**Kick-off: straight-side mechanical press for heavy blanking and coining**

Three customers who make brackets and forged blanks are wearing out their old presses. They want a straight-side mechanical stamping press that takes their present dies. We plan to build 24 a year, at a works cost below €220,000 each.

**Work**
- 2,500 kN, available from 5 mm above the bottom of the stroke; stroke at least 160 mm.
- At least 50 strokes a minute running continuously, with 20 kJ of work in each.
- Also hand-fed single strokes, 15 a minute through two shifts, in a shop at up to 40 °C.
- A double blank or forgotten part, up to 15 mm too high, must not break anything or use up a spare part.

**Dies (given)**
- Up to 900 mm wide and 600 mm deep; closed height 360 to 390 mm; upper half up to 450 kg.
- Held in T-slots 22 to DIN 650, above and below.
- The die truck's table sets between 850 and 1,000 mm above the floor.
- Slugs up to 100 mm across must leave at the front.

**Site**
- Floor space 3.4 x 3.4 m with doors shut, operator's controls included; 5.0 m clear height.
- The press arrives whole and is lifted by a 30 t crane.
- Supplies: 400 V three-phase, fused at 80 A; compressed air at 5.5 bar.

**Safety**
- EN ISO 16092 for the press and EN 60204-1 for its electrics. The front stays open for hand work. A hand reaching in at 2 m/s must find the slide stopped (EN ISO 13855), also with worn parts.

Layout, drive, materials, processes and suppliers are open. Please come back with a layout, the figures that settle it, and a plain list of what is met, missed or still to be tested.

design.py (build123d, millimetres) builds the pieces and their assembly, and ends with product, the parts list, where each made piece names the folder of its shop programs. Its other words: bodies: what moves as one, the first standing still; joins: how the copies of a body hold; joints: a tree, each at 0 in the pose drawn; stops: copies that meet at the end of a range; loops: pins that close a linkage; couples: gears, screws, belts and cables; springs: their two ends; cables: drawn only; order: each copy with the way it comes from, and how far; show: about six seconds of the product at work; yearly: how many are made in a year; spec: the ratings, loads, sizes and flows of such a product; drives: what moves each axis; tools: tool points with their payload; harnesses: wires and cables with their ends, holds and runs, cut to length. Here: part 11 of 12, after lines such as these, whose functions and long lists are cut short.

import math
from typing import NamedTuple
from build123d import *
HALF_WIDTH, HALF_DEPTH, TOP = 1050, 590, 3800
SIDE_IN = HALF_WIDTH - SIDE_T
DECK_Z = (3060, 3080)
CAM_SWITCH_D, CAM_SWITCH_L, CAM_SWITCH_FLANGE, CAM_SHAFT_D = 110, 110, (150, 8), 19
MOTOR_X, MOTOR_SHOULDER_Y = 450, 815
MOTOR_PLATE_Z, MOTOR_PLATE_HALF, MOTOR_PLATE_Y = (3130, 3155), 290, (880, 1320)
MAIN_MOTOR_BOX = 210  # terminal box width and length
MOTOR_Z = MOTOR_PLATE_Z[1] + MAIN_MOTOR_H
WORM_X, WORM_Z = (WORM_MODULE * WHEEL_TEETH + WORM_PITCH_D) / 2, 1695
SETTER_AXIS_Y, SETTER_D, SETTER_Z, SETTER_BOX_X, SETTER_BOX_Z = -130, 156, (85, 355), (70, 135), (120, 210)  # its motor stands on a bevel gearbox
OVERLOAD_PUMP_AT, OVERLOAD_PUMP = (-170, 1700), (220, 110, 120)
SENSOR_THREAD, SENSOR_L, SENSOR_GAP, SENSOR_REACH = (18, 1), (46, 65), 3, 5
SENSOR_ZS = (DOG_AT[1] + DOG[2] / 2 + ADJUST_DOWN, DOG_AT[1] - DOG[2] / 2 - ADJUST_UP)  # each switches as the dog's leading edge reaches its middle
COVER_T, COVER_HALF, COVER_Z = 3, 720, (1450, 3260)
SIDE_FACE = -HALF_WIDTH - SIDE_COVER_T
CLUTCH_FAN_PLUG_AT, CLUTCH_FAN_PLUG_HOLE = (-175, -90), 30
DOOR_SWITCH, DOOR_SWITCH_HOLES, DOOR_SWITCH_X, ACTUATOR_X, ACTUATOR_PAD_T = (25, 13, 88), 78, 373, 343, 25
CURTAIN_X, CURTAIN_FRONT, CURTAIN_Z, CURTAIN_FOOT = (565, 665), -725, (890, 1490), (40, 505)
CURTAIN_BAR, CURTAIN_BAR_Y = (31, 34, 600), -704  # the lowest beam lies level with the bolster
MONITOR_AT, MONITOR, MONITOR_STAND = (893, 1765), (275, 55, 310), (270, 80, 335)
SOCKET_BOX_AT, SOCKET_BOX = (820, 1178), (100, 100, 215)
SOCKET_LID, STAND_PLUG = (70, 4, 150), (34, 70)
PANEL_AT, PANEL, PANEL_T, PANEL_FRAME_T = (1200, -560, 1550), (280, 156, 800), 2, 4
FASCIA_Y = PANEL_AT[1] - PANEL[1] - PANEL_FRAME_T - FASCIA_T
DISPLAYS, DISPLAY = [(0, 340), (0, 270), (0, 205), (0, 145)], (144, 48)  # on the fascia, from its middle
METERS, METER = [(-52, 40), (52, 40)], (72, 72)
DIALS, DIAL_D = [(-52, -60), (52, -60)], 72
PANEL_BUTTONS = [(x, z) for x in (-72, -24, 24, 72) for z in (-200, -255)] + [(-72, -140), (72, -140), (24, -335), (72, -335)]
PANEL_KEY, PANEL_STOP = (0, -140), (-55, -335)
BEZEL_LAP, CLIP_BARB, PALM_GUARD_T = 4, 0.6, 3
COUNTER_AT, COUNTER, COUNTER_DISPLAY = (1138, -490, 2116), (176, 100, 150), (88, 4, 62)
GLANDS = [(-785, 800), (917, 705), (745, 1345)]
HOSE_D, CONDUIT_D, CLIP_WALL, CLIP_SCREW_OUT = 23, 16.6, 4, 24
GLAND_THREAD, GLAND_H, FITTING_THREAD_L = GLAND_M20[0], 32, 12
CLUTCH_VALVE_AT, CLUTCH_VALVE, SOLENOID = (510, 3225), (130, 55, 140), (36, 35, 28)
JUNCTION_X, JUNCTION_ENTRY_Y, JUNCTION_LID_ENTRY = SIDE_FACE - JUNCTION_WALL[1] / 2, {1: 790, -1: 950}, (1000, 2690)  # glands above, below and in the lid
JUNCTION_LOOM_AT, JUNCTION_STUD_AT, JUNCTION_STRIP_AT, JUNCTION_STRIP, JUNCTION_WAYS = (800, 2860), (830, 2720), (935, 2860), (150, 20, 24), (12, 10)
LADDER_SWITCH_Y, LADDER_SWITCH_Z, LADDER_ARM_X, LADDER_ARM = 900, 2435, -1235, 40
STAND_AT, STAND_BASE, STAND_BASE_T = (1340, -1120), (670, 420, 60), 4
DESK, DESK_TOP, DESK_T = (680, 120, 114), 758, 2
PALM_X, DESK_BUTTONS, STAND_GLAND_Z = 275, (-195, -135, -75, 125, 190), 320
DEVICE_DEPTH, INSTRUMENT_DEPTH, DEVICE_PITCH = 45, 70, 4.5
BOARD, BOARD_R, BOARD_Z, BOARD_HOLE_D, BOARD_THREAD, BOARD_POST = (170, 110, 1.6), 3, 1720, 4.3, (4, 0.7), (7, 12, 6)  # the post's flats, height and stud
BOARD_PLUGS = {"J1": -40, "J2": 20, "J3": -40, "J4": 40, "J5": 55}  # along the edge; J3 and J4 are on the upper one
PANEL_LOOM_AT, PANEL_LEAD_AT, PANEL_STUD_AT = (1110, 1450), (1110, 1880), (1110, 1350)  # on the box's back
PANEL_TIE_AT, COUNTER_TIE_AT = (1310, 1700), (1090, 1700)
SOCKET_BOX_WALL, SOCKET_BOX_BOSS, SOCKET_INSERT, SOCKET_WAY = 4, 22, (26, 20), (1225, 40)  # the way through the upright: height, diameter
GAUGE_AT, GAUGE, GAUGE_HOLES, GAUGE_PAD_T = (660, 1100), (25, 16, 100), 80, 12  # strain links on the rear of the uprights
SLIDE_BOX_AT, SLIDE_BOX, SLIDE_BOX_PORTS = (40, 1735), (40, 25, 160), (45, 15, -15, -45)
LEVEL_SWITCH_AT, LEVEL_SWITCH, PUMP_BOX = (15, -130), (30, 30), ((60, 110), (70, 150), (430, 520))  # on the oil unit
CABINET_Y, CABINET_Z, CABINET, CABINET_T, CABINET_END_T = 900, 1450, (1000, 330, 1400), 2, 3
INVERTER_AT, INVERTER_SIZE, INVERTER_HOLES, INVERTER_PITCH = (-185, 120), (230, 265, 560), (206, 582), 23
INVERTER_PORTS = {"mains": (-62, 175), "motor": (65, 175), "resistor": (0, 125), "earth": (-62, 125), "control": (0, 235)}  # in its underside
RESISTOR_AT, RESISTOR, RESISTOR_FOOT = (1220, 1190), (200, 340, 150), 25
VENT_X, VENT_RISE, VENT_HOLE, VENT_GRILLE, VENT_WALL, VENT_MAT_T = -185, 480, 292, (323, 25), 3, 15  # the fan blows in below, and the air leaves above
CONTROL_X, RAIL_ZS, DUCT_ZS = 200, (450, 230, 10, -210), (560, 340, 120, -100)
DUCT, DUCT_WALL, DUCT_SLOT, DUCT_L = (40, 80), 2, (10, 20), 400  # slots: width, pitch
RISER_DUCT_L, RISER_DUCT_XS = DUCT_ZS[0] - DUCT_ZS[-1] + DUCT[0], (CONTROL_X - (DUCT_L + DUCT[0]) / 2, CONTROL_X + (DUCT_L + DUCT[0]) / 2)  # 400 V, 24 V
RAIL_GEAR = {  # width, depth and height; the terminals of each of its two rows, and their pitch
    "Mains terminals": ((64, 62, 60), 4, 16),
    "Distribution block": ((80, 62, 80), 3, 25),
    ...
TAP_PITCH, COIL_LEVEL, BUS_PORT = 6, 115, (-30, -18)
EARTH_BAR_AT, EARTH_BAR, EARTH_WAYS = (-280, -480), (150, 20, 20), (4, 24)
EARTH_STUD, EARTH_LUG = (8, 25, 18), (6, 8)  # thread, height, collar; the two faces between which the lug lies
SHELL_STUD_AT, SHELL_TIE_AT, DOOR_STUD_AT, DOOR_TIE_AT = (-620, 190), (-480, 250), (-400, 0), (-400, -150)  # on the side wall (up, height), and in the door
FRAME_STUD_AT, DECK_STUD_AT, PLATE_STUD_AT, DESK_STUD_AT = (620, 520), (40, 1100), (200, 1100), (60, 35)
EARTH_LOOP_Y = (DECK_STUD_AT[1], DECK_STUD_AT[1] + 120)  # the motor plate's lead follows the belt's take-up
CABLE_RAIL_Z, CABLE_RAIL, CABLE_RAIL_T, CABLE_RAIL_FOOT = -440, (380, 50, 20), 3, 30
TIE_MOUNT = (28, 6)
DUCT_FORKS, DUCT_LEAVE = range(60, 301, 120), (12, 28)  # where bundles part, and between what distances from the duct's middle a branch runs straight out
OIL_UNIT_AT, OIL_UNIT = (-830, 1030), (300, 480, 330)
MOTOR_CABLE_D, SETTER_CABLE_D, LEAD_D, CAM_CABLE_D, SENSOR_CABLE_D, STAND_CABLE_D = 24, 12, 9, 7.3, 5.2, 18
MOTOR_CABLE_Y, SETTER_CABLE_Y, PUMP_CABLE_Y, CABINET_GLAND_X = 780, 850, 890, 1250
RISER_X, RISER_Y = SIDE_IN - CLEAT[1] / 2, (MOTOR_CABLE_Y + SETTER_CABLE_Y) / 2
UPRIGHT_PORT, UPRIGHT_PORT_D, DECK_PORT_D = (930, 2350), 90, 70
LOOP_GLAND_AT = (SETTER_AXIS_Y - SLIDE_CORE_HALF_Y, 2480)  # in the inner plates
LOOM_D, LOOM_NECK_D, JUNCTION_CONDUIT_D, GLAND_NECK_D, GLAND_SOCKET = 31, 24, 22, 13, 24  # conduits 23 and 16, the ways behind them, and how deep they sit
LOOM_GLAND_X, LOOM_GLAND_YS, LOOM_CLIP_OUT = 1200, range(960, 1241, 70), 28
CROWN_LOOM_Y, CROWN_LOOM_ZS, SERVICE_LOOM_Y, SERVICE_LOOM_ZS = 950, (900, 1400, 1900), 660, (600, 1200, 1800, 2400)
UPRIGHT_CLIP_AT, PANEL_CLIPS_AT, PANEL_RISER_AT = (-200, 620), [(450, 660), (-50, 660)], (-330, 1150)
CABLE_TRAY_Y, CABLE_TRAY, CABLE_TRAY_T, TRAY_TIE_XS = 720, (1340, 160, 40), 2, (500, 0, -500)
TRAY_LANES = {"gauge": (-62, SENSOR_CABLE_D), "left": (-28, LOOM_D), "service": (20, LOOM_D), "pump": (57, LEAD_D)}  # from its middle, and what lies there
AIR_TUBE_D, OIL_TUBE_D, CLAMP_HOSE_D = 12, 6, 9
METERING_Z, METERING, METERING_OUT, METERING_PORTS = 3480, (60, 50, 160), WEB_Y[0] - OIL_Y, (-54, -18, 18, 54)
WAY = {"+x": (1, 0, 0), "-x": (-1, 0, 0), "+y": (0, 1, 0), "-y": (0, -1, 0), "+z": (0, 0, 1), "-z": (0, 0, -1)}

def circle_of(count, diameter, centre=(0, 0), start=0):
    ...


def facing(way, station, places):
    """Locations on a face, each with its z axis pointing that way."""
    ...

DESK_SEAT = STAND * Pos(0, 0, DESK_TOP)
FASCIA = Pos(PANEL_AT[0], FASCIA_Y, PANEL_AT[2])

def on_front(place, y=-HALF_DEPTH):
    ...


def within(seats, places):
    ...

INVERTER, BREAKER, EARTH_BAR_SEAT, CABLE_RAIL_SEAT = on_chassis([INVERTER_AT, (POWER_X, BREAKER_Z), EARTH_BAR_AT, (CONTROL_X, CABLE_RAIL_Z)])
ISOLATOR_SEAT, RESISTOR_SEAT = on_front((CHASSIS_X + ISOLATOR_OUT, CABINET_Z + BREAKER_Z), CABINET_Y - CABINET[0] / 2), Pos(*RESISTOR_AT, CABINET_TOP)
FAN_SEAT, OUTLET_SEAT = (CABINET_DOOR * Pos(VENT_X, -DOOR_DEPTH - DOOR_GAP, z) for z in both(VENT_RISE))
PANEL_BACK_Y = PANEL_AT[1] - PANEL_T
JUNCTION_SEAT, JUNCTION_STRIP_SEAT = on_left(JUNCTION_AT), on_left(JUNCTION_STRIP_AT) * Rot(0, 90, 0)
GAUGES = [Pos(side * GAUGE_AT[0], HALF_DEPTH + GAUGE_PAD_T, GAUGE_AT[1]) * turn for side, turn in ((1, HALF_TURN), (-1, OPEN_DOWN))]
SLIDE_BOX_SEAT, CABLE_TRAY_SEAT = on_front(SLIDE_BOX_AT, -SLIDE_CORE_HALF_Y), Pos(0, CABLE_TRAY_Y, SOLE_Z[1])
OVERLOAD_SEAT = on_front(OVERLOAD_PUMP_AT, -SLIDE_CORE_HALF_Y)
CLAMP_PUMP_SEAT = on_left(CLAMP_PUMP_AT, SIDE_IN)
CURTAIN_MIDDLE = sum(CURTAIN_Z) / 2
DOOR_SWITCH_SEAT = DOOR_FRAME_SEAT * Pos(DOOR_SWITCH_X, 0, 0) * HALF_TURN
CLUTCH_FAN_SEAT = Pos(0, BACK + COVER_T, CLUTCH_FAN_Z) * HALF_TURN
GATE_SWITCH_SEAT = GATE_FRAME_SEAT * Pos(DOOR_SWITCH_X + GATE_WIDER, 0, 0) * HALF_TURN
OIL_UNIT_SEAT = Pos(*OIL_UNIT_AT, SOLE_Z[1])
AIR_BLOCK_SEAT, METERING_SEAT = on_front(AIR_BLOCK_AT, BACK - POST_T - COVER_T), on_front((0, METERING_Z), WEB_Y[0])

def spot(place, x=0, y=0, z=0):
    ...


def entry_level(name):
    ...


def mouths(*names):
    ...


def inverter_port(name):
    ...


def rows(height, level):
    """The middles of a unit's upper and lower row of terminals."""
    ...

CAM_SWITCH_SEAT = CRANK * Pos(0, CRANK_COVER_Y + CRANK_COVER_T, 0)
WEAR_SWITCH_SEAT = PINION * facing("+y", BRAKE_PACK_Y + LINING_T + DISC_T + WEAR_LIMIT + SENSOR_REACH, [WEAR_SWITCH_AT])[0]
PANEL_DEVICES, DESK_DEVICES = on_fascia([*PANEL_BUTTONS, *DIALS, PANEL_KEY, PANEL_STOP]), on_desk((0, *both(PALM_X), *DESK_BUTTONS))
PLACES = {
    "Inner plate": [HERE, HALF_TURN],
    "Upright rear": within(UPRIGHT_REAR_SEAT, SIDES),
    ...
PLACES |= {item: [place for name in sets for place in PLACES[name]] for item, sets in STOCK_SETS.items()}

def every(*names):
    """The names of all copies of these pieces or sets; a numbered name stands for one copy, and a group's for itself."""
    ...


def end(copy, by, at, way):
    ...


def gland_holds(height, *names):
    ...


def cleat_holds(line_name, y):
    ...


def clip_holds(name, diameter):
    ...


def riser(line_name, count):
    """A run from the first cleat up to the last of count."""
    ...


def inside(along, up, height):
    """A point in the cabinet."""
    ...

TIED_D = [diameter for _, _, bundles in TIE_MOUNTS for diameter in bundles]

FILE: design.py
HOLDS = {
    **clip_holds("Oil clip", OIL_TUBE_D), **clip_holds("Air clip", AIR_TUBE_D), **clip_holds("Clamp clip", CLAMP_HOSE_D),
    **clip_holds("Conduit clip", CONDUIT_D), **clip_holds("Loom clip", LOOM_D), **clip_holds("Deck clip", CAM_CABLE_D), **clip_holds("Slide clip", 2 * SENSOR_CABLE_D),
    **cleat_holds("motor", MOTOR_CABLE_Y), **cleat_holds("setter", SETTER_CABLE_Y),
    **gland_holds((GLAND_H - FITTING_THREAD_L) / 2, "Tube gland", "Hose gland", "Motor cable gland", "Setter cable gland", "Control cable gland", "Lead gland", "Sensor gland"),
    **gland_holds(GLAND_H - GLAND_SOCKET / 2, "Cable gland", "Loom gland", "Junction gland", "Stand gland"),
    "monitor gland": gland_holds(0, "Cable gland")["Cable gland-3"],
    "grommet": gland_holds(0, "Cable grommet")["Cable grommet-1"],
    **{copy: {"tie": copy, "at": spot(place, z=TIE_MOUNT[1] + d / 2), "along": tuple(place.x_axis.direction)}
       for copy, place, d in zip(every("Tie mount"), PLACES["Tie mount"], TIED_D, strict=True)},
    **{f"rail tie {k}": {"tie": "Cable rail-1", "at": inside(y - CABINET_Y, CABLE_RAIL_Z, CABLE_RAIL[1] + 9), "along": WAY["+z"]} for k, y in enumerate(LOOM_GLAND_YS, 1)},
    **{f"{lane} tie {k}": {"tie": "Cable tray-1", "at": spot(CABLE_TRAY_SEAT, x, y, CABLE_TRAY_T + d / 2), "along": WAY["+x"]}
       for lane, (y, d) in TRAY_LANES.items() for k, x in enumerate(TRAY_TIE_XS, 1)},
}
HOLDS["Tie mount-4"]["after"] = "Tie mount-4"  # looped through its mount before the inverter stands beside it


class Terminal(NamedTuple):
    net: str
    pin: str
    copy: str = ""
    at: tuple = ()
    out: tuple = ()


def numbered(nets, first=1):
    """Nets in the order of their pins; a dash is a pin that stays free."""
    return [Terminal(net, str(pin)) for pin, net in enumerate(nets.split(), first) if net != "-"]


def terminals(copy, nets, row, pitch, count=0, first=1):
    """Terminals along the x axis of the place row; their wires leave along its z axis."""
    middle = first + ((count or len(nets.split())) - 1) / 2
    return [Terminal(net, pin, copy, spot(row, (int(pin) - middle) * pitch), tuple(row.z_axis.direction)) for net, pin, *_ in numbered(nets, first)]


def rail_terminals(copy, above="", below=""):
    name, _, number = copy.rpartition("-")
    (_, _, height), count, pitch = RAIL_GEAR[name]
    upper, lower = within(PLACES[name][int(number) - 1], rows(height, entry_level(name)))
    return terminals(copy, above, upper, pitch, count) + terminals(copy, below, lower, pitch, count, count + 1)


def inverter_terminals(port, nets, pitch=INVERTER_PITCH):
    return terminals("Inverter-1", nets, INVERTER * inverter_port(port), pitch)


def ferrules(row, by="ferrule"):
    middle = sum((Vector(terminal.at) for terminal in row), Vector()) / len(row)
    return {"on": row[0].copy, "by": by, "at": tuple(middle), "out": row[0].out, "pins": {terminal.pin: terminal.at for terminal in row}}


def end_at(copy, by, place):
    return {"on": copy, "by": by, "at": tuple(place.position), "out": tuple(place.z_axis.direction)}


def lug(k, way):
    stud = PLACES["Earth stud"][k - 1]
    return end(f"Earth stud-{k}", "ring M8", spot(stud, z=EARTH_LUG[0]), way) | {"row": tuple(stud.z_axis.direction)}


def earth_bar_end(row, k):
    count, pitch = EARTH_WAYS
    return end_at("Earth bar-1", "ferrule", EARTH_BAR_SEAT * rows(EARTH_BAR[2], EARTH_BAR[1] / 2)[row] * Pos((k - (count + 1) / 2) * pitch, 0, 0))


def stripped(name, k):
    """Where a cable's jacket ends, just behind its gland."""
    place = PLACES[name][k - 1]
    return {"by": "strip", "at": spot(place, z=-FITTING_THREAD_L), "along": tuple(-place.z_axis.direction)}


def cable(kind, start, near, finish, far=None, amps=0.5):
    """A cable (name, diameter, colours by pin) from the terminals near to those far, which are numbered in order if left out."""
    name, diameter, colours = kind
    far = far or numbered(" ".join(terminal.net for terminal in near))
    cores = [[a.net, a.pin, b.pin, "green-yellow" if a.net == "PE" else colours[(int(b.pin) - 1) % len(colours)], amps * (a.net != "PE")] for a, b in zip(near, far, strict=True)]
    return {"kind": name, "d": diameter, "from": start, "to": finish, "cores": cores}


def wired(rows_by_end, size, amps, blocks=(), sizes=()):
    """A wire to each terminal: from the next free way of a block that carries its net, or else from the terminal of that net before it."""
    pins = [(terminal, f"{name}.{terminal.pin}") for name, row in rows_by_end.items() for terminal in row]
    outlets, last, wires = [(terminal.net, pin) for terminal, pin in pins if terminal.copy in blocks], {}, []
    for net, pin in [(terminal.net, pin) for terminal, pin in pins if terminal.copy not in blocks]:
        free = [k for k, outlet in enumerate(outlets) if outlet[0] == net]
        source, last[net] = outlets.pop(free[0])[1] if free else last.get(net), pin
        if source:
            wires.append([net, source, pin, *dict(sizes).get(net, (size, amps))])
    return wires


def dressed(ways, ends):
    """Forks and runs of single wires that are bent by hand along these ways. Ways join where they share a point, and what leads to no end is left out."""
    links = {}
    for a, b in (pair for way in ways for pair in zip(way, way[1:]) if pair[0] != pair[1]):
        links.setdefault(a, {})[b] = links.setdefault(b, {})[a] = True
    while stubs := [point for point in links if len(links[point]) == 1 and point not in ends]:
        for stub in stubs:
            del links[next(iter(links.pop(stub)))][stub]
    forks = {point: f"fork {k}" for k, point in enumerate((point for point in links if len(links[point]) > 2 and not isinstance(point, str)), 1)}
    holds, runs = {}, []
    for point, name in forks.items():
        onward = next(other for other in links[point] if not isinstance(other, str))
        holds[name] = {"at": point, "along": tuple((Vector(onward) - Vector(point)).normalized())}
    stops = [point for point in links if isinstance(point, str) or point in forks]
    for start in stops:
        for run in ([start, point] for point in links[start]):
            while run[-1] not in stops:
                run.append(next(point for point in links[run[-1]] if point != run[-2]))
            if stops.index(start) < stops.index(run[-1]):
                runs.append({"via": [forks.get(point, point) for point in run], "dressed": True})
    return holds, runs


def harness(name, ends, runs=(), ways=(), forks=(), cover=None, **more):
    """Cables lie along runs, which part at forks (point, way); single wires are dressed along ways."""
    holds, bent = dressed(ways, {*ends, *forks, *HOLDS})
    runs = [*runs, *(run | {"cover": cover} if cover else run for run in bent)]
    holds |= {fork: {"at": at, "along": WAY[way]} for fork, (at, way) in dict(forks).items()}
    holds |= {step: HOLDS[step] for run in runs for step in (run["via"] if isinstance(run, dict) else run) if step in HOLDS}
    if any("gland" in hold for hold in holds):  # drawn through its glands first, and then terminated, but for the leads that units come with
        ends = {key: value if value.get("by") in ("lead", "strip", "open") else value | {"fitted_in_place": True} for key, value in ends.items()}
    return {"name": name, "ends": ends, "holds": holds, "runs": runs, **more}


def conduit(*via, size=23):
    return {"via": list(via), "cover": f"conduit {size}"}


def along_tray(lane):
    return [step for k in range(1, len(TRAY_TIE_XS) + 1) for step in (TRAY_TIE_XS[0] + 1, f"{lane} tie {k}")][1:]


def feeder(name, near, way, far):
    """The three phases between two units of the main circuit."""
    wires = wired({"from": near, "to": far}, "25 mm2 black", MAINS_AMPS)
    return harness(name, {"from": ferrules(near), "to": ferrules(far)}, ways=[["from", *way, "to"]], wires=wires, after=ON_THE_BENCH)


def earth_lead(name, size, start, way, finish, **more):
    return harness(name, {"from": start, "to": finish}, ways=[["from", *way, "to"]], wires=[["PE", "from.1", "to.1", f"{size} mm2 green-yellow"]], **more)


def duct_wiring(name, level, riser_x, ducted, others, ways, *wiring, cover=None):
    """Each row of the terminals ducted is wired through a slot of the duct that it faces, and a long row through several; the rows of others are reached along ways."""
    rows_by_end, branches = dict(others), []
    for terminal in ducted:
        device, _, number = terminal.copy.rpartition("-")
        y, pitch = (terminal.at[1], DUCT_FORKS.step // 2) if device == "Terminal row" else (PLACES[device][int(number) - 1].position.Y, DUCT_SLOT[1])
        along, up = pitch * round((y - CABINET_Y) / pitch), min(DUCT_ZS, key=lambda duct: abs(CABINET_Z + duct - terminal.at[2]))
        key = f"{terminal.copy} {'above' if terminal.out[2] > 0 else 'below'} {along}"
        rows_by_end.setdefault(key, []).append(terminal)
        fork = min(DUCT_FORKS, key=lambda station: (abs(station - along), abs(station - riser_x)))
        branches.append([inside(fork, up, level), *[inside(along, up - round(terminal.out[2]) * out, level) for out in DUCT_LEAVE[fork == along:]], key])
    wires = wired(rows_by_end, *wiring)
    used = {pin.rpartition(".")[0] for wire in wires for pin in wire[1:3]}
    ducts = [[inside(along, up, level) for along in sorted({*RISER_DUCT_XS, *DUCT_FORKS})] for up in DUCT_ZS] + [[inside(riser_x, up, level) for up in DUCT_ZS]]
    return harness(name, {key: ferrules(row) for key, row in rows_by_end.items() if key in used}, ways=ducts + ways + branches, cover=cover, wires=wires, after=ON_THE_BENCH)


# Supplies
#   400 V, 3 phases and earth, 63 A, from the works' mains through the cabinet's roof to the main breaker, and by the distribution block
#     through the contactor to the inverter and the main motor, 55 A; the brake resistor stops the flywheel
#     through circuit breakers 1 to 4 to starter 1 and the setter motor, 1.6 A; starter 2 and the oil pump, 1.1 A; the filter fan; the power supply
#   24 V DC, 20 A, earthed at its minus, through the load protector: +24V for controls and sensors, +24V_OUT for coils and +24V_FAN, 4 A each
#   air, 5.5 bar, from the works' line through the air unit to the air block, and from there
#     by the check valve to the clutch tank, clutch valve, quick exhaust valve, rotary union and clutch
#     by the balance regulator to the balance tank, the surge tank beside it, and both balancers
#     to the overload pump, the clamp pump and the blow valve
#   oil, 4 L/min, from the oil unit to the metering block: main bushes and on to crankpin, wrist pin, thread and worm; gibs; gear
#     and back by spouts, trays and standpipe to the gutter and the return pipe
#   overload oil, from its tank by the pump and the dump valve into the chamber, 250 bar; at 320 bar the valve empties the chamber into the tank
#   hydraulics, 250 bar, from the clamp pump to the ways drilled in bolster and slide plate: eight clamps and two lifters
#     the slide has two circuits, each with its own non-return valve and hose, and each on two clamps that lie diagonally opposite
# Loads and inputs
#   both stop buttons, in series on two channels: safety relay 1; Panel loom, Right loom and Stand cable
#   safety plug, ladder switch, door switch and rear gate switch, likewise: safety relay 2; Left loom, Service loom and Ladder interlock, Crown loom
#     either relay drops the contactor, the inverter's torque and the clutch valve; relay 1 also the starters and the blow valve
#   clutch valve, 2 x 0.6 A, and its spool switches: press controller; Service loom, junction box, Valve solenoids and Valve monitor
#   palm buttons, light curtain, cams, key switch and air pressure switch: press controller; all five looms
#   panel buttons, dials, displays, meters and the stroke counter: panel board, and by RS-485 the controller; Fascia loom, Counter lead, Panel loom
#   limit sensors, overload pump and setter encoder: controller; Slide leads, slide box, and a free loop of the Left loom
#   blow valve, 2 x 0.2 A: controller; Left loom. Load monitor, 0.6 A, with its two strain links: controller; Right loom
#   desk buttons, clamp pump, oil flow, oil level and the balance regulator's contact: signal module; Right, Crown and Service loom
#   brake wear switch, and the clutch fan, 3.3 A, with its run signal: signal module; Crown loom. Either withdraws the permit for the next stroke
MAINS_AMPS, PHASES = 63, "L1 L2 L3"
ON_THE_BENCH, CABINET_FITTED = every("End stop")[-1], every("Isolator screw")[-1]  # the steps after which the cabinet is wired
POWER_CORES, M12_CORES, NUMBERED_CORES = ("brown", "black", "grey", "red", "white"), ("brown", "white", "blue", "black", "grey"), ("black",)
DATA_CORES = ("white", "brown", "green", "yellow", "grey", "pink", "blue", "red")  # DIN 47100
SMALL_POWER_CABLE, VALVE_CABLE = ("4x1.5 PUR cable", LEAD_D, POWER_CORES), ("4x0.75 PUR cable", 7, NUMBERED_CORES)
FAN_CABLE, FAN_AMPS = ("4x1.5 PUR cable", LEAD_D, M12_CORES), 3.3
SENSOR_CABLE, CURTAIN_CABLE = ("4x0.34 PUR cable", SENSOR_CABLE_D, M12_CORES), ("5x0.34 screened PUR cable", 6, M12_CORES)
GAUGE_CABLE, EIGHT_CORE_CABLE = ("4x0.25 screened PUR cable", SENSOR_CABLE_D, DATA_CORES), ("8x0.34 screened PUR cable", CAM_CABLE_D, DATA_CORES)

# ---- 400 V and earth
MAINS_ROW, MOTOR_ROW, RESISTOR_ROW = rail_terminals("Mains terminals-1", "PE " + PHASES), inverter_terminals("motor", "U V W PE"), inverter_terminals("resistor", "DC+ CHOPPER PE")
SMALL_MOTORS = rail_terminals("Motor terminals-1", below="FAN_1 FAN_2 FAN_3 PE SET_U SET_V SET_W BRAKE_1 BRAKE_2 PE PUMP_U PUMP_V PUMP_W PE")
FAN_ROW, SETTER_ROW, PUMP_ROW = SMALL_MOTORS[:4], SMALL_MOTORS[4:10], SMALL_MOTORS[10:]
INVERTER_IN_X, EARTH_BAR_LEVEL = INVERTER_AT[0] + INVERTER_PORTS["mains"][0], EARTH_BAR[1] / 2

POWER_WIRING = [
    harness("Mains cable", {"works": {"by": "open", "at": spot(PLACES["Motor cable gland"][1], z=200), "out": WAY["-z"]}, "terminals": ferrules(MAINS_ROW)},
            [["works", 190, "Motor cable gland-2", 136, "terminals"]],
            cables=[cable(("4x25 black rubber cable", MOTOR_CABLE_D, POWER_CORES), "terminals", MAINS_ROW[1:] + MAINS_ROW[:1], "works", amps=MAINS_AMPS)], after=CABINET_FITTED),

    harness("Main motor cable",
            {"drive": ferrules(MOTOR_ROW), "motor": end("Main motor-1", "fitting", (MOTOR_X + MAIN_MOTOR_BOX / 2 + 3, MOTOR_SHOULDER_Y + 186, MOTOR_Z + 248), "+x")},
            [["drive", 547, "Motor cable gland-1", 925, (1180, MOTOR_CABLE_Y, 520), (1040, MOTOR_CABLE_Y, 490), (930, MOTOR_CABLE_Y, 640), *riser("motor", 5),
              1070, (RISER_X, MOTOR_CABLE_Y, 3150), (850, 960, 3550), "motor"]],
            cables=[cable(("4x16 screened motor cable", MOTOR_CABLE_D, POWER_CORES), "drive", MOTOR_ROW, "motor", amps=55)], after=CABINET_FITTED),
    harness("Resistor cable", {"drive": ferrules(RESISTOR_ROW), "resistor": end("Brake resistor-1", "fitting", spot(RESISTOR_SEAT, -70, -RESISTOR[1] / 2, 120), "-y")},
            [["drive", 535, inside(-170, -290, 110), inside(-80, -280, 40), "Tie mount-4", 481, "Tie mount-5", 265, "Control cable gland-1", 240, "resistor"]],
            cables=[cable(("3x6 silicone cable", SETTER_CABLE_D, POWER_CORES), "drive", RESISTOR_ROW, "resistor", amps=10)], after=CABINET_FITTED),
    harness("Setter motor cable",
            {"drive": ferrules(SETTER_ROW), "motor": end("Setter motor-1", "fitting", (WORM_X + SETTER_BOX_X[1] - 25, LOOP_GLAND_AT[0], WORM_Z + SETTER_BOX_Z[1]), "+z")},
            [["drive", 470, "Setter cable gland-1", 825, (1180, SETTER_CABLE_Y, 530), (1040, SETTER_CABLE_Y, 510), (960, SETTER_CABLE_Y, 650), *riser("setter", 3),
              1900, (970, 770, 2250), (UPRIGHT_PORT[0], HALF_DEPTH, UPRIGHT_PORT[1]), (900, -200, 2450), (780, -420, 2480), "Setter cable gland-2", 790,
              (350, LOOP_GLAND_AT[0], 2380), "motor"]],
            cables=[cable(("6x1.5 PUR chain cable", SETTER_CABLE_D, POWER_CORES), "drive", SETTER_ROW, "motor", amps=1.6)], after=CABINET_FITTED),
    harness("Oil pump cable",
            {"drive": ferrules(PUMP_ROW), "motor": end("Oil unit-1", "fitting", spot(OIL_UNIT_SEAT, PUMP_BOX[0][1], sum(PUMP_BOX[1]) / 2, sum(PUMP_BOX[2]) / 2), "+x")},
            [["drive", 470, "Lead gland-1", 1155, (1190, PUMP_CABLE_Y, 520), (1030, PUMP_CABLE_Y, 460), (780, 820, 140), *along_tray("pump"), 765, (-630, 830, 200),
              (-610, 1100, 480), "motor"]],
            cables=[cable(SMALL_POWER_CABLE, "drive", PUMP_ROW, "motor", amps=1.1)], after=CABINET_FITTED),
    harness("Door loom", {"drive": ferrules(FAN_ROW), "fan": end("Filter fan-1", "fitting", spot(FAN_SEAT, 0, 50, VENT_HOLE / 2 - 10), "+z"), "bar": earth_bar_end(1, 2),
                          "door": lug(2, "-z")},
            [["drive", 420, inside(-50, -540, 20), "Tie mount-6", 191, "Tie mount-7"], ["bar", 150, "Tie mount-7"],
             {"via": ["Tie mount-7", 340, inside(-465, -570, 100), "Tie mount-8", 410, inside(-420, -320, 240), "Tie mount-9"], "cover": "spiral"},
             ["Tie mount-9", 245, inside(-330, -70, 320), "Tie mount-17", 225, "fan"], ["Tie mount-9", 145, "door"]],
            cables=[cable(SMALL_POWER_CABLE, "drive", FAN_ROW, "fan", amps=0.2)], wires=[["PE", "bar.1", "door.1", "4 mm2 green-yellow flex"]]),
    earth_lead("Shell earth", 6, earth_bar_end(1, 1), [inside(-316, -540, EARTH_BAR_LEVEL), inside(-316, -540, 60), inside(-491, SHELL_STUD_AT[0], 60)], lug(1, "-x"),
               after=CABINET_FITTED),
    earth_lead("Frame earth", 25, earth_bar_end(1, 3),
               [inside(-268, -555, EARTH_BAR_LEVEL), (CABINET_GLAND_X, FRAME_STUD_AT[0], CABINET_Z - 555), "Lead gland-2",
                *[(x, FRAME_STUD_AT[0], 590) for x in (CABINET_GLAND_X, HALF_WIDTH + 11)]],
               lug(3, "+z"), after=CABINET_FITTED),
    earth_lead("Motor plate earth", 16, lug(4, "+x"),
               [*[(110, y, DECK_Z[1] + 10) for y in EARTH_LOOP_Y], *[(125, y, MOTOR_PLATE_Z[1] + 10) for y in EARTH_LOOP_Y[::-1]]], lug(5, "-x")),
]

# ---- 24 V but for the leads on the front and the left side
DESK_NETS, PANEL_INPUTS = "TOP_STOP CONTINUOUS INCH FAULT_RESET EJECT", [f"IN_{k}" for k in range(1, 17)]
SAFETY_LINES = "STOP_A0 STOP_A1 STOP_B0 STOP_B1 MODE_INCH MODE_RUN"  # they only pass through the panel board
BOARD_NETS = {"J1": "+24V 0V " + SAFETY_LINES, "J2": "BUS_B BUS_GND BUS_A", "J3": " ".join(PANEL_INPUTS),
              "J4": SAFETY_LINES + " +24V_P COUNT_1 COUNT_2 COUNT_3 COUNT_4 CLEAR METER_1 METER_2 0V -", "J5": "+24V_P CLEAR 0V COUNT_5"}
JUNCTION_NETS = {"solenoids": "VALVE_1 0V VALVE_2 0V", "ladder": "GUARD_A1 GUARD_A2 GUARD_B1 GUARD_B2", "spools": "+24V SPOOL_1 0V SPOOL_2"}
LOOMS = {  # the cables of each loom, in the order of the terminal row; their nets, in the order of the pins at the far end
    "Panel loom": {"panel": BOARD_NETS["J1"] + " PE"},
    "Crown loom": {"clamp pump": "+24V CLAMP_BOLSTER 0V CLAMP_SLIDE LIFT CLAMPS_OK", "cam switch": "+24V CAM_1 0V CAM_2 ANGLE_A ANGLE_B",
                   "wear switch": "+24V LINING_OK 0V", "clutch fan": "+24V_FAN - 0V FAN_OK",
                   "door switch": "GUARD_A2 GUARD_A3 GUARD_B2 GUARD_B3", "flow switch": "+24V - 0V OIL_FLOW"},
    "Right loom": {"socket": f"+24V RUN_L_NO RUN_L_NC RUN_R_NO RUN_R_NC STOP_A1 STOP_A2 STOP_B1 STOP_B2 {DESK_NETS} PE",
                   "monitor": "+24V LOAD_CAM 0V LOAD_OK", "receiver": "+24V CURTAIN_1 0V CURTAIN_2"},
    "Left loom": {"sender": "+24V CURTAIN_TEST 0V", "blow valve": "- BLOW_2 0V BLOW_1", "safety socket": "GUARD_A0 GUARD_A1 GUARD_B0 GUARD_B1",
                  "slide box": "+24V 0V LIMIT_UP LIMIT_DOWN CHARGE OVERLOAD_OK HEIGHT"},
    "Service loom": {"junction": " ".join(JUNCTION_NETS.values()) + " PE", "level switch": "+24V - - OIL_LEVEL", "air switch": "+24V - - AIR_OK", "gauge": "+24V BALANCE_OK",
                     "gate switch": "GUARD_A3 GUARD_A4 GUARD_B3 GUARD_B4"},
}
FIELD_NETS = {name: nets for cables in LOOMS.values() for name, nets in cables.items()}
FIELD_CORES = [(name, terminal.net) for name, nets in FIELD_NETS.items() for terminal in numbered(nets)]
ROW_NETS = " ".join(net for _, net in FIELD_CORES)
FIELD_ROW = {name: [terminal for (owner, _), terminal in zip(FIELD_CORES, rail_terminals("Terminal row-1", below=ROW_NETS)) if owner == name] for name in FIELD_NETS}
JUNCTION_ROWS = [terminals("Junction terminals-1", " ".join(JUNCTION_NETS.values()), JUNCTION_STRIP_SEAT * row, JUNCTION_WAYS[1], first=1 + k * JUNCTION_WAYS[0])
                 for k, row in enumerate(rows(JUNCTION_STRIP[2], JUNCTION_STRIP[1] / 2))]  # toward the loom, toward the leads
GAUGE_NETS = {"left": numbered("L_EXC+ L_EXC- L_SIG+ L_SIG-"), "right": numbered("R_EXC+ R_EXC- R_SIG+ R_SIG-")}
VALVE_X, VALVE_TOP = SIDE_FACE - CLUTCH_VALVE[1] / 2, CLUTCH_VALVE_AT[1] + CLUTCH_VALVE[2] / 2 + SOLENOID[1]
MONITOR_Y, MONITOR_BOTTOM = -HALF_DEPTH - MONITOR_STAND[1] - MONITOR[1] / 2, MONITOR_AT[1] - MONITOR[2] / 2
SOCKET_FLOOR = on_front(SOCKET_BOX_AT) * Pos(0, -SOCKET_BOX[1] / 2, -SOCKET_BOX[2] / 2)
SOCKET_CUPS = [Terminal(net, pin, "Socket box-1", spot(SOCKET_FLOOR, *at, SOCKET_BOX_WALL + SOCKET_INSERT[1]), WAY["+z"])
               for (net, pin, *_), at in zip(numbered(FIELD_NETS["socket"]), circle_of(12, 16) + circle_of(3, 8))]
BOARD_WAY_Y, FASCIA_WAY, FASCIA_ROOT_Z, DESK_WAY_Z = PANEL_BACK_Y - 40, 100, -100, DESK_TOP - 80  # where the wires lie
FASCIA_DEVICES = [  # copy, place on the fascia, depth, nets
    *[(f"Push button-{k}", at, DEVICE_DEPTH, f"+24V_P - - IN_{k}") for k, at in enumerate(PANEL_BUTTONS, 1)],
    ("Emergency stop-1", PANEL_STOP, DEVICE_DEPTH, "STOP_A0 STOP_A1 STOP_B0 STOP_B1"),
    ("Key switch-1", PANEL_KEY, DEVICE_DEPTH, "+24V_P - MODE_INCH MODE_RUN"),
    ("Mode dial-1", DIALS[0], DEVICE_DEPTH, "+24V_P - IN_13 IN_14"),
    ("Mode dial-2", DIALS[1], DEVICE_DEPTH, "+24V_P - IN_15 IN_16"),
    *[(f"Panel meter-{k}", at, INSTRUMENT_DEPTH, f"METER_{k} - - 0V") for k, at in enumerate(METERS, 1)],
    *[(f"Panel display-{k}", at, INSTRUMENT_DEPTH, f"+24V_P CLEAR 0V COUNT_{k}") for k, at in enumerate(DISPLAYS, 1)][::-1],
]
DESK_NETS_AT = [  # copy, place along the desk, height of its seat, nets
    ("Palm button-1", -PALM_X, PALM_GUARD_T, "+24V - RUN_L_NO RUN_L_NC"),
    *[(f"Push button-{k}", x, 0, f"+24V - - {net}") for k, (x, net) in enumerate(zip(DESK_BUTTONS, DESK_NETS.split()), len(PANEL_BUTTONS) + 1)],
    ("Palm button-2", PALM_X, PALM_GUARD_T, "+24V - RUN_R_NO RUN_R_NC"),
    ("Emergency stop-2", 0, 0, "STOP_A1 STOP_A2 STOP_B1 STOP_B2"),
]


def curtain_end(k, side):
    return end(f"Light curtain-{k}", "M12 5", (side * (CURTAIN_X[1] - COVER_T - CURTAIN_BAR[0] / 2), CURTAIN_BAR_Y, CURTAIN_MIDDLE - CURTAIN_BAR[2] / 2), "-z")


def board_ends(*plugs):
    return {plug: {"board": "Panel board-1", "ref": plug, "keyed": "coding pins"} for plug in plugs}


def field_loom(name, ends, kinds, runs, cables=(), **more):
    """From the terminal row, over the cable rail and through the cabinet's floor, to the ends of its cables."""
    k = list(LOOMS).index(name) + 1
    row = ferrules([terminal for device in LOOMS[name] for terminal in FIELD_ROW[device]])
    own = [cable(kind, "row", FIELD_ROW[device], device, numbered(nets), FAN_AMPS if kind is FAN_CABLE else 0.5)
           for kind, (device, nets) in zip(kinds, LOOMS[name].items(), strict=True)]
    tail = {"via": ["row", 215, f"rail tie {k}", 300, f"Loom gland-{k}"], "cover": "ties"}
    return harness(name, {"row": row, **ends}, [tail, *runs], cables=[*own, *cables], after=CABINET_FITTED, **more)


def junction_lead(name, k, lead, device, way, wire_way):
    """In conduit from a device to gland k of the junction box, and from there as single cores to the terminal strip."""
    nets, first = numbered(JUNCTION_NETS[lead]), 4 * list(JUNCTION_NETS).index(lead)
    row = JUNCTION_ROWS[1][first:first + 4]
    turn = (JUNCTION_X, wire_way[-1][0], ferrules(row)["at"][2])
    return harness(name, {"device": device, "strip": stripped("Junction gland", k), "terminals": ferrules(row)},
                   [conduit("device", *way, f"Junction gland-{k}", size=16), [f"Junction gland-{k}", GLAND_H, "strip"]],
                   [["strip", *[(JUNCTION_X, *at) for at in wire_way], turn, "terminals"]],
                   cables=[cable(VALVE_CABLE, "device", nets, "strip", amps=0.6)], wires=cores("strip", nets, "terminals", row, "0.75 mm2 black"))


def cores(start, near, finish, far, size):
    """The cores of a cable, from where its jacket ends."""
    return [[a.net, f"{start}.{a.pin}", f"{finish}.{b.pin}", size, 0.5] for a, b in zip(near, far)]


def fascia_loom():
    """A stem up the middle of the fascia with a branch for each row of devices, and a loop that lets the fascia come off."""
    def behind(x, z):
        return (PANEL_AT[0] + x, FASCIA_Y + FASCIA_WAY, PANEL_AT[2] + z)

    rows_by_end = {copy: terminals(copy, nets, FASCIA * facing("+y", depth, [at])[0], DEVICE_PITCH) for copy, at, depth, nets in FASCIA_DEVICES}
    places = [at for _, at, _, _ in FASCIA_DEVICES]
    levels, top, tie_y = sorted({z for _, z in places} | {FASCIA_ROOT_Z}), BOARD_Z + 130, HOLDS["Tie mount-10"]["at"][1]
    ways = [[behind(0, z) for z in levels], *[[behind(x, z) for x in sorted({0} | {at[0] for at in places if at[1] == z})] for z in levels],
            *[[behind(*at), copy] for copy, at, _, _ in FASCIA_DEVICES], [behind(0, FASCIA_ROOT_Z), "root"],
            ["J3", *[(x, tie_y, top) for x in (PANEL_AT[0] + BOARD_PLUGS["J3"], PANEL_AT[0] + BOARD_PLUGS["J4"], PANEL_TIE_AT[0])], "Tie mount-10"],
            ["J4", (PANEL_AT[0] + BOARD_PLUGS["J4"], tie_y, top)]]
    return harness("Fascia loom", board_ends("J3", "J4") | {copy: ferrules(row) for copy, row in rows_by_end.items()},
                   [{"via": ["Tie mount-10", 380, (PANEL_TIE_AT[0] - 10, -595, 1440), "root"], "cover": "spiral"}], ways, {"root": (behind(30, FASCIA_ROOT_Z), "+x")},
                   wires=wired({plug: numbered(BOARD_NETS[plug]) for plug in ("J3", "J4")} | rows_by_end, "0.5 mm2 dark blue flex", 0.3),
                   after=every("Device nut")[len(PANEL_DEVICES) - 1])


def stand_cable():
    nets, (x, y) = numbered(FIELD_NETS["socket"]), STAND_AT
    rows_by_end = {copy: terminals(copy, names, DESK_SEAT * facing("-z", seat - DEVICE_DEPTH, [(along, 0)])[0], DEVICE_PITCH) for copy, along, seat, names in DESK_NETS_AT}
    ends = {"plug": end("Socket box-1", "M23 19", spot(SOCKET_FLOOR, z=-STAND_PLUG[1]), "-z") | {"drawn": "Stand plug-1"}, "strip": stripped("Stand gland", 1),
            "stud": lug(7, "-y")}
    stem = [(x + along, y, DESK_WAY_Z) for along in sorted([DESK_STUD_AT[0], *(device[1] for device in DESK_NETS_AT)])]
    ways = [stem, ["strip", (x, y, STAND_GLAND_Z), (x, y, DESK_WAY_Z)], *[[(x + along, y, DESK_WAY_Z), copy] for copy, along, _, _ in DESK_NETS_AT],
            ["stud", (x + DESK_STUD_AT[0], y, ends["stud"]["at"][2] + 1), (x + DESK_STUD_AT[0], y, DESK_WAY_Z)]]
    run = ["plug", 1852, (860, -690, 850), (960, -760, 640), (1080, -820, 330), (1200, -830, 90), (1400, -860, 15), (1520, -960, 90), (1510, -1090, 260), "Stand gland-1",
           GLAND_H, "strip"]
    return harness("Stand cable", ends | {copy: ferrules(row) for copy, row in rows_by_end.items()}, [run], ways,
                   cables=[cable(("18x1 black heavy PUR cable", STAND_CABLE_D, NUMBERED_CORES), "plug", nets, "strip")],
                   wires=wired({"strip": nets, "stud": numbered("PE"), **rows_by_end}, "1 mm2 black", 0.1, sizes={"PE": ("1 mm2 green-yellow", 0)}), after="Stand gland-1")


def slide_lead(name, port, nets, ends, runs, **more):
    """From a socket of the slide box; nets gives each device's pins, and the socket's under "box"."""
    socket, pins = end_at("Slide box-1", "M12 4", SLIDE_BOX_SEAT * facing("-y", -SLIDE_BOX[1] - 2, [(0, SLIDE_BOX_PORTS[port])])[0]), {t.net: t for t in numbered(nets["box"])}
    cables = [cable(SENSOR_CABLE, "box", [pins[t.net] for t in numbered(nets[device])], device, numbered(nets[device]), 0.3) for device in ends]
    plugs = {key: plug | {"keyed": "numbered sleeves"} for key, plug in {"box": socket, **ends}.items()}
    return harness(name, plugs, runs, cables=cables, after=every("Keeper bolt")[-1], **more)


COUNTER_TIE_Y = HOLDS["Tie mount-18"]["at"][1]
PANEL_CORES, BUS_CORES = numbered(FIELD_NETS["panel"]), numbered(BOARD_NETS["J2"], 10)
CONTROL_WIRING = [
    field_loom("Panel loom",
               {"panel": stripped("Loom gland", 6), "stud": lug(6, "+z"), **board_ends("J1", "J2"),
                "bus": end_at("Controller-1", "D-sub 9", PLACES["Controller"][0] * facing("-y", -RAIL_GEAR["Controller"][0][1], [BUS_PORT])[0]) | {"row": WAY["+y"],
                                                                                                                                                   "exit": WAY["-z"]}},
               [("12x0.75 PUR cable", 10.2, NUMBERED_CORES)],
               [["bus", 450, inside(40, -200, 105), "rail tie 1"], ["Loom gland-6", GLAND_H, "panel"],
                conduit("Loom gland-1", 665, (1170, 900, 590), (1090, 700, 640), "Loom clip-10", 501, "Loom clip-11", 705, (1070, -290, 740), "Loom clip-12", 470,
                        (1090, -370, 1410), "Loom gland-6")],
               [cable(("3x0.25 screened twisted RS-485 cable", 5.5, DATA_CORES), "bus", numbered("- - BUS_B - BUS_GND - - BUS_A"), "panel", BUS_CORES, 0.05)],
               ways=[["panel", (PANEL_LOOM_AT[0], BOARD_WAY_Y, PANEL_LOOM_AT[1]), (PANEL_STUD_AT[0], BOARD_WAY_Y, 1420), (PANEL_STUD_AT[0], PANEL_BACK_Y - 7, 1390), "stud"],
                     [(x, BOARD_WAY_Y, PANEL_LOOM_AT[1]) for x in (PANEL_LOOM_AT[0], PANEL_AT[0] + BOARD_PLUGS["J1"], PANEL_AT[0] + BOARD_PLUGS["J2"])],
                     *[[(PANEL_AT[0] + BOARD_PLUGS[plug], BOARD_WAY_Y, PANEL_LOOM_AT[1]), plug] for plug in ("J1", "J2")]],
               wires=[*cores("panel", PANEL_CORES, "J1", numbered(BOARD_NETS["J1"]), "0.75 mm2 black"), ["PE", f"panel.{PANEL_CORES[-1].pin}", "stud.1", "0.75 mm2 green-yellow"],
                      *cores("panel", BUS_CORES, "J2", numbered(BOARD_NETS["J2"]), "0.25 mm2 white")]),
    field_loom("Crown loom",
               {"clamp pump": end("Clamp pump-1", "M12 8", spot(CLAMP_PUMP_SEAT, 80, -190), "+z"),
                "cam switch": end("Cam switch-1", "M12 8", spot(CAM_SWITCH_SEAT, y=CAM_SWITCH_L), "+y"),
                "door switch": end("Door switch-1", "lead", spot(DOOR_SWITCH_SEAT, 0, -DOOR_SWITCH[1] / 2, -DOOR_SWITCH[2] / 2), "-z"),
                "flow switch": end("Metering block-1", "M12 4", spot(METERING_SEAT, 0, -METERING_OUT, METERING[2] / 2 + 45), "+z"),
                "wear switch": end_at("Wear switch-1", "M12 4", WEAR_SWITCH_SEAT * Pos(0, 0, SENSOR_L[1])),
                "clutch fan": end("Clutch fan-1", "M12 power 4", spot(CLUTCH_FAN_SEAT, CLUTCH_FAN_PLUG_AT[0], 12, CLUTCH_FAN_PLUG_AT[1]), "-y")},
               [EIGHT_CORE_CABLE, EIGHT_CORE_CABLE, SENSOR_CABLE, FAN_CABLE, SENSOR_CABLE, SENSOR_CABLE],
               [conduit("Loom gland-2", 855, (1150, 1030, 530), (1030, 1025, 500), (910, 990, 620), "Loom clip-1", 300, "pump tee", 200, "Loom clip-2", 501, "Loom clip-3", 100,
                        "head"),
                ["pump tee", 505, (900, 1050, 1280), "clamp pump"],
                ["head", 930, (950, 1020, 2380), (800, 1270, 2440), "grommet", 30, "screen"],
                ["screen", 760, (520, 1310, 2550), (540, 1310, 2950), "Deck clip-2", 585, (80, 1260, 3030), "Deck clip-1", 285, "cam switch"],
                ["screen", 250, (480, 1280, 2405), "wear switch"],
                ["screen", 405, (420, 1330, 2400), "Tie mount-22", 460, (280, 1260, 1960), "clutch fan"],
                {"via": ["head", 1395, (980, 800, 2330), (UPRIGHT_PORT[0] - 20, HALF_DEPTH, UPRIGHT_PORT[1]), "upright"], "cover": "spiral"},
                ["upright", 565, (780, -500, 2330), "Sensor gland-3", 160, "Tie mount-19", 140, "door switch"],
                ["upright", 1490, (820, -330, 2500), (780, -240, 3440), "Sensor gland-2", 945, (300, -200, 3620), (60, 150, 3720), "flow switch"]],
               forks={"pump tee": ((SIDE_IN - CLIP_WALL - LOOM_D / 2, CROWN_LOOM_Y, 1200), "+z"), "head": ((SIDE_IN - CLIP_WALL - LOOM_D / 2, CROWN_LOOM_Y, 2000), "+z"),
                      "upright": ((850, -150, 2300), "-y"), "screen": (spot(PLACES["Cable grommet"][0], z=-30), "-x")}),
    field_loom("Right loom",
               {"socket": ferrules(SOCKET_CUPS, "solder"), "receiver": curtain_end(1, 1),
                **{name: end("Load monitor-1", "lead", (x, MONITOR_Y, MONITOR_BOTTOM), "-z") for name, x in (("monitor", 830), ("left input", 880), ("right input", 950))},
                **{f"{side} link": end_at(copy, "M8 4", place * Pos(0, -GAUGE[1] / 2, GAUGE[2] / 2)) | {"fitted_in_place": True}
                   for side, copy, place in zip(("right", "left"), every("Strain link"), GAUGES)}},
               [("18x0.75 PUR cable", 12.2, NUMBERED_CORES), SENSOR_CABLE, CURTAIN_CABLE],
               [conduit("Loom gland-3", 1920, (1150, 1100, 530), (1020, 1090, 490), (850, 900, 330), (850, 570, 330), (990, 100, 590), "Loom clip-8", 80, "foot"),
                ["foot", 970, (900, -400, 800), (830, -420, 1130), (SOCKET_BOX_AT[0], -575, SOCKET_WAY[0]), "socket"],
                ["foot", 370, "Cable gland-2"], conduit("Cable gland-2", 470, (860, -685, 695), (700, -690, 690), (650, -695, 780), "receiver", size=12),
                ["foot", 910, (940, -360, 800), (800, -330, 1280), "behind monitor"],
                {"via": ["behind monitor", 130, "monitor gland", 242, (780, -690, 1380), "fork"], "cover": "spiral"},
                *[["fork", length, name] for name, length in (("monitor", 135), ("left input", 160), ("right input", 215))],
                ["behind monitor", 1120, "Control cable gland-3", 220, (715, 690, 1500), "gauges"], ["gauges", 245, "right link"],
                ["gauges", 425, "Tie mount-12", 551, "Tie mount-13", 535, (690, 640, 160), *along_tray("gauge"), 490, (-650, 650, 170), "Tie mount-14", 590, "left link"]],
               [cable(GAUGE_CABLE, f"{side} input", nets, f"{side} link", amps=0.03) for side, nets in GAUGE_NETS.items()],
               forks={"foot": ((SIDE_IN - CLIP_WALL - LOOM_D / 2, UPRIGHT_CLIP_AT[0] - 80, UPRIGHT_CLIP_AT[1]), "-y"), "behind monitor": ((GLANDS[2][0], -460, GLANDS[2][1]), "-y"),
                      "fork": ((795, -690, 1490), "+z"), "gauges": ((700, 680, 1400), "-z")}),
    field_loom("Left loom",
               {"sender": curtain_end(2, -1), "blow valve": end("Blow valve-1", "ferrule", spot(mouths("Lead way")[0], z=2), "+y") | {"row": WAY["+x"], "pitch": 3},
                "safety socket": end("Safety socket-1", "ferrule", spot(mouths("Lead way")[1]), "+y") | {"row": WAY["+x"], "pitch": 3},
                "slide box": end("Slide box-1", "lead", spot(SLIDE_BOX_SEAT, 0, -SLIDE_BOX[1] / 2, SLIDE_BOX[2] / 2), "+z")},
               [CURTAIN_CABLE, SENSOR_CABLE, SENSOR_CABLE, ("12x0.75 PUR chain cable", SETTER_CABLE_D, NUMBERED_CORES)],
               [conduit("Loom gland-4", 1330, (1150, 1170, 530), (1020, 1160, 480), (880, 980, 180), (740, 730, 100), *along_tray("left"),
                        1390, (-760, 680, 140), (-830, 570, 220), (-980, 150, 560), "Loom clip-9", 80, "foot"),
                ["foot", 480, (-850, -420, 760), "Cable gland-1"],
                conduit("Cable gland-1", 442, (-810, -700, 760), (-910, -710, 700), (-965, -650, 680), "Conduit clip-1", 360, (-720, -640, 680), "sender", size=12),
                ["foot", 400, (-950, -460, 780), "blow valve"], ["foot", 845, (-930, -380, 800), (-820, -450, 1220), "safety socket"],
                ["foot", 2180, (-990, -400, 800), (-900, -430, 2300), (-780, -430, 2470), "Control cable gland-2", 1090, (-140, -360, 2310), "slide box"]],
               forks={"foot": ((CLIP_WALL + LOOM_D / 2 - SIDE_IN, UPRIGHT_CLIP_AT[0] - 80, UPRIGHT_CLIP_AT[1]), "-y")}),
    field_loom("Service loom",
               {"junction": stripped("Loom gland", 7), "terminals": ferrules(JUNCTION_ROWS[0]), "stud": lug(8, "+z"),
                "level switch": end("Oil unit-1", "M12 4", spot(OIL_UNIT_SEAT, *LEVEL_SWITCH_AT, OIL_UNIT[2] + LEVEL_SWITCH[1]), "+z"),
                "air switch": end_at("Air pressure switch-1", "M12 4", PLACES["Air pressure switch"][0] * Pos(0, 0, 68)),
                "gauge": end_at("Balance regulator-1", "lead", PLACES["Balance regulator"][0] * Pos(0, 30, 70)),
                "gate switch": end("Door switch-2", "lead", spot(GATE_SWITCH_SEAT, 0, -DOOR_SWITCH[1] / 2, -DOOR_SWITCH[2] / 2), "-z")},
               [("18x0.75 PUR cable", 12.2, NUMBERED_CORES), *4 * [SENSOR_CABLE]],
               [conduit("Loom gland-5", 1355, (1150, 1240, 530), (1020, 1230, 480), (840, 1060, 160), (720, 780, 100), *along_tray("service"),
                        935, (-850, 700, 110), (-990, 660, 300), "Loom clip-4", 150, "oil tee", 450, "Loom clip-5", 100, "air tee", 500, "Loom clip-6", 601, "Loom clip-7",
                        660, (-900, 720, 2700), (-900, 790, 2850), "Loom gland-7"), ["Loom gland-7", GLAND_H, "junction"],
                ["oil tee", 585, (-930, 760, 820), (-830, 880, 650), "level switch"], ["air tee", 610, (-1000, 760, 1400), "air switch"],
                ["air tee", 700, (-1000, 760, 1450), "gauge"],
                ["oil tee", 605, (-1000, 760, 950), "Tie mount-20", 380, (-990, 1340, 1000), "Tie mount-21", 180, "Tie mount-11", 205, (-615, 1375, 960), "gate switch"]],
               forks={name: ((CLIP_WALL + LOOM_D / 2 - SIDE_IN, SERVICE_LOOM_Y, z), "+z") for name, z in (("oil tee", 750), ("air tee", 1300))},
               ways=[["junction", *[(SIDE_FACE - 22, y, JUNCTION_LOOM_AT[1]) for y in (JUNCTION_LOOM_AT[0], JUNCTION_STUD_AT[0])], "terminals"],
                     [(SIDE_FACE - 22, JUNCTION_STUD_AT[0], JUNCTION_LOOM_AT[1]), "stud"]],
               wires=[*cores("junction", numbered(FIELD_NETS["junction"]), "terminals", JUNCTION_ROWS[0], "0.75 mm2 black"),
                      ["PE", f"junction.{JUNCTION_WAYS[0] + 1}", "stud.1", "0.75 mm2 green-yellow"]]),
    junction_lead("Valve solenoids", 1, "solenoids", end("Clutch valve-1", "lead", (VALVE_X, CLUTCH_VALVE_AT[0] + SOLENOID[2], VALVE_TOP), "+z"),
                  [620, (VALVE_X, 640, 3440), (VALVE_X, 770, 3340)], [(JUNCTION_ENTRY_Y[1], 2990), (1000, 2990)]),
    junction_lead("Valve monitor", 2, "spools", end("Clutch valve-1", "lead", (VALVE_X, CLUTCH_VALVE_AT[0] - SOLENOID[2], CLUTCH_VALVE_AT[1] - CLUTCH_VALVE[2] / 2), "-z"),
                  [990, (-1095, 590, 3000), (-1105, 610, 2720), (-1105, 720, 2560), (-1085, 880, 2540)], [(JUNCTION_ENTRY_Y[-1], 2720), (985, 2760)]),
    junction_lead("Ladder interlock", 3, "ladder", end("Ladder switch-1", "lead", (LADDER_ARM_X - 12, LADDER_SWITCH_Y, LADDER_SWITCH_Z + 25), "+z"),
                  [345, (-1210, 950, 2630)], [JUNCTION_LID_ENTRY]),
    fascia_loom(),
    harness("Counter lead", {"counter": end("Stroke counter-1", "lead", (PANEL_LEAD_AT[0], COUNTER_AT[1], COUNTER_AT[2] - 40), "+y"), "strip": stripped("Sensor gland", 1),
                             **board_ends("J5")},
            [["counter", 320, (PANEL_LEAD_AT[0], -420, 1990), "Sensor gland-1", 22, "strip"]],
            [["strip", (PANEL_LEAD_AT[0], BOARD_WAY_Y, PANEL_LEAD_AT[1]), (COUNTER_TIE_AT[0], BOARD_WAY_Y, 1850), (COUNTER_TIE_AT[0], COUNTER_TIE_Y, 1780), "Tie mount-18",
              (COUNTER_TIE_AT[0], COUNTER_TIE_Y, 1650), *[(x, BOARD_WAY_Y, 1600) for x in (COUNTER_TIE_AT[0], PANEL_AT[0] + BOARD_PLUGS["J5"])], "J5"]],
            cables=[cable(SENSOR_CABLE, "counter", numbered(BOARD_NETS["J5"]), "strip", amps=0.1)],
            wires=cores("strip", numbered(BOARD_NETS["J5"]), "J5", numbered(BOARD_NETS["J5"]), "0.34 mm2 black"), after=every("Panel box screw")[-1]),
    stand_cable(),
    slide_lead("Limit leads", 0, {"box": "+24V LIMIT_DOWN 0V LIMIT_UP", "down": "+24V - 0V LIMIT_DOWN", "up": "+24V - 0V LIMIT_UP"},
               {name: end_at(copy, "M12 4", place * Pos(0, 0, SENSOR_L[1])) for name, copy, place in zip(("down", "up"), every("Limit sensor"), PLACES["Limit sensor"])},
               [["box", 320, (-10, -420, 1800), "Slide clip-1"],
                *[["Slide clip-1", 355, (-290, -300, 1860), (-310, -190, z), name] for name, z in zip(("down", "up"), SENSOR_ZS)]]),
    slide_lead("Overload lead", 1, dict.fromkeys(("box", "pump"), "+24V CHARGE 0V OVERLOAD_OK"),
               {"pump": end("Overload pump-1", "M12 4", spot(OVERLOAD_SEAT, OVERLOAD_PUMP[0] / 2, -60, 20), "+x")}, [["box", 200, (40, -440, 1730), "pump"]]),
    slide_lead("Encoder lead", 3, dict.fromkeys(("box", "encoder"), "+24V HEIGHT 0V"),
               {"encoder": end("Setter motor-1", "M12 4", (WORM_X - 62, LOOP_GLAND_AT[0], WORM_Z), "-x")}, [["box", 110, "encoder"]]),
]
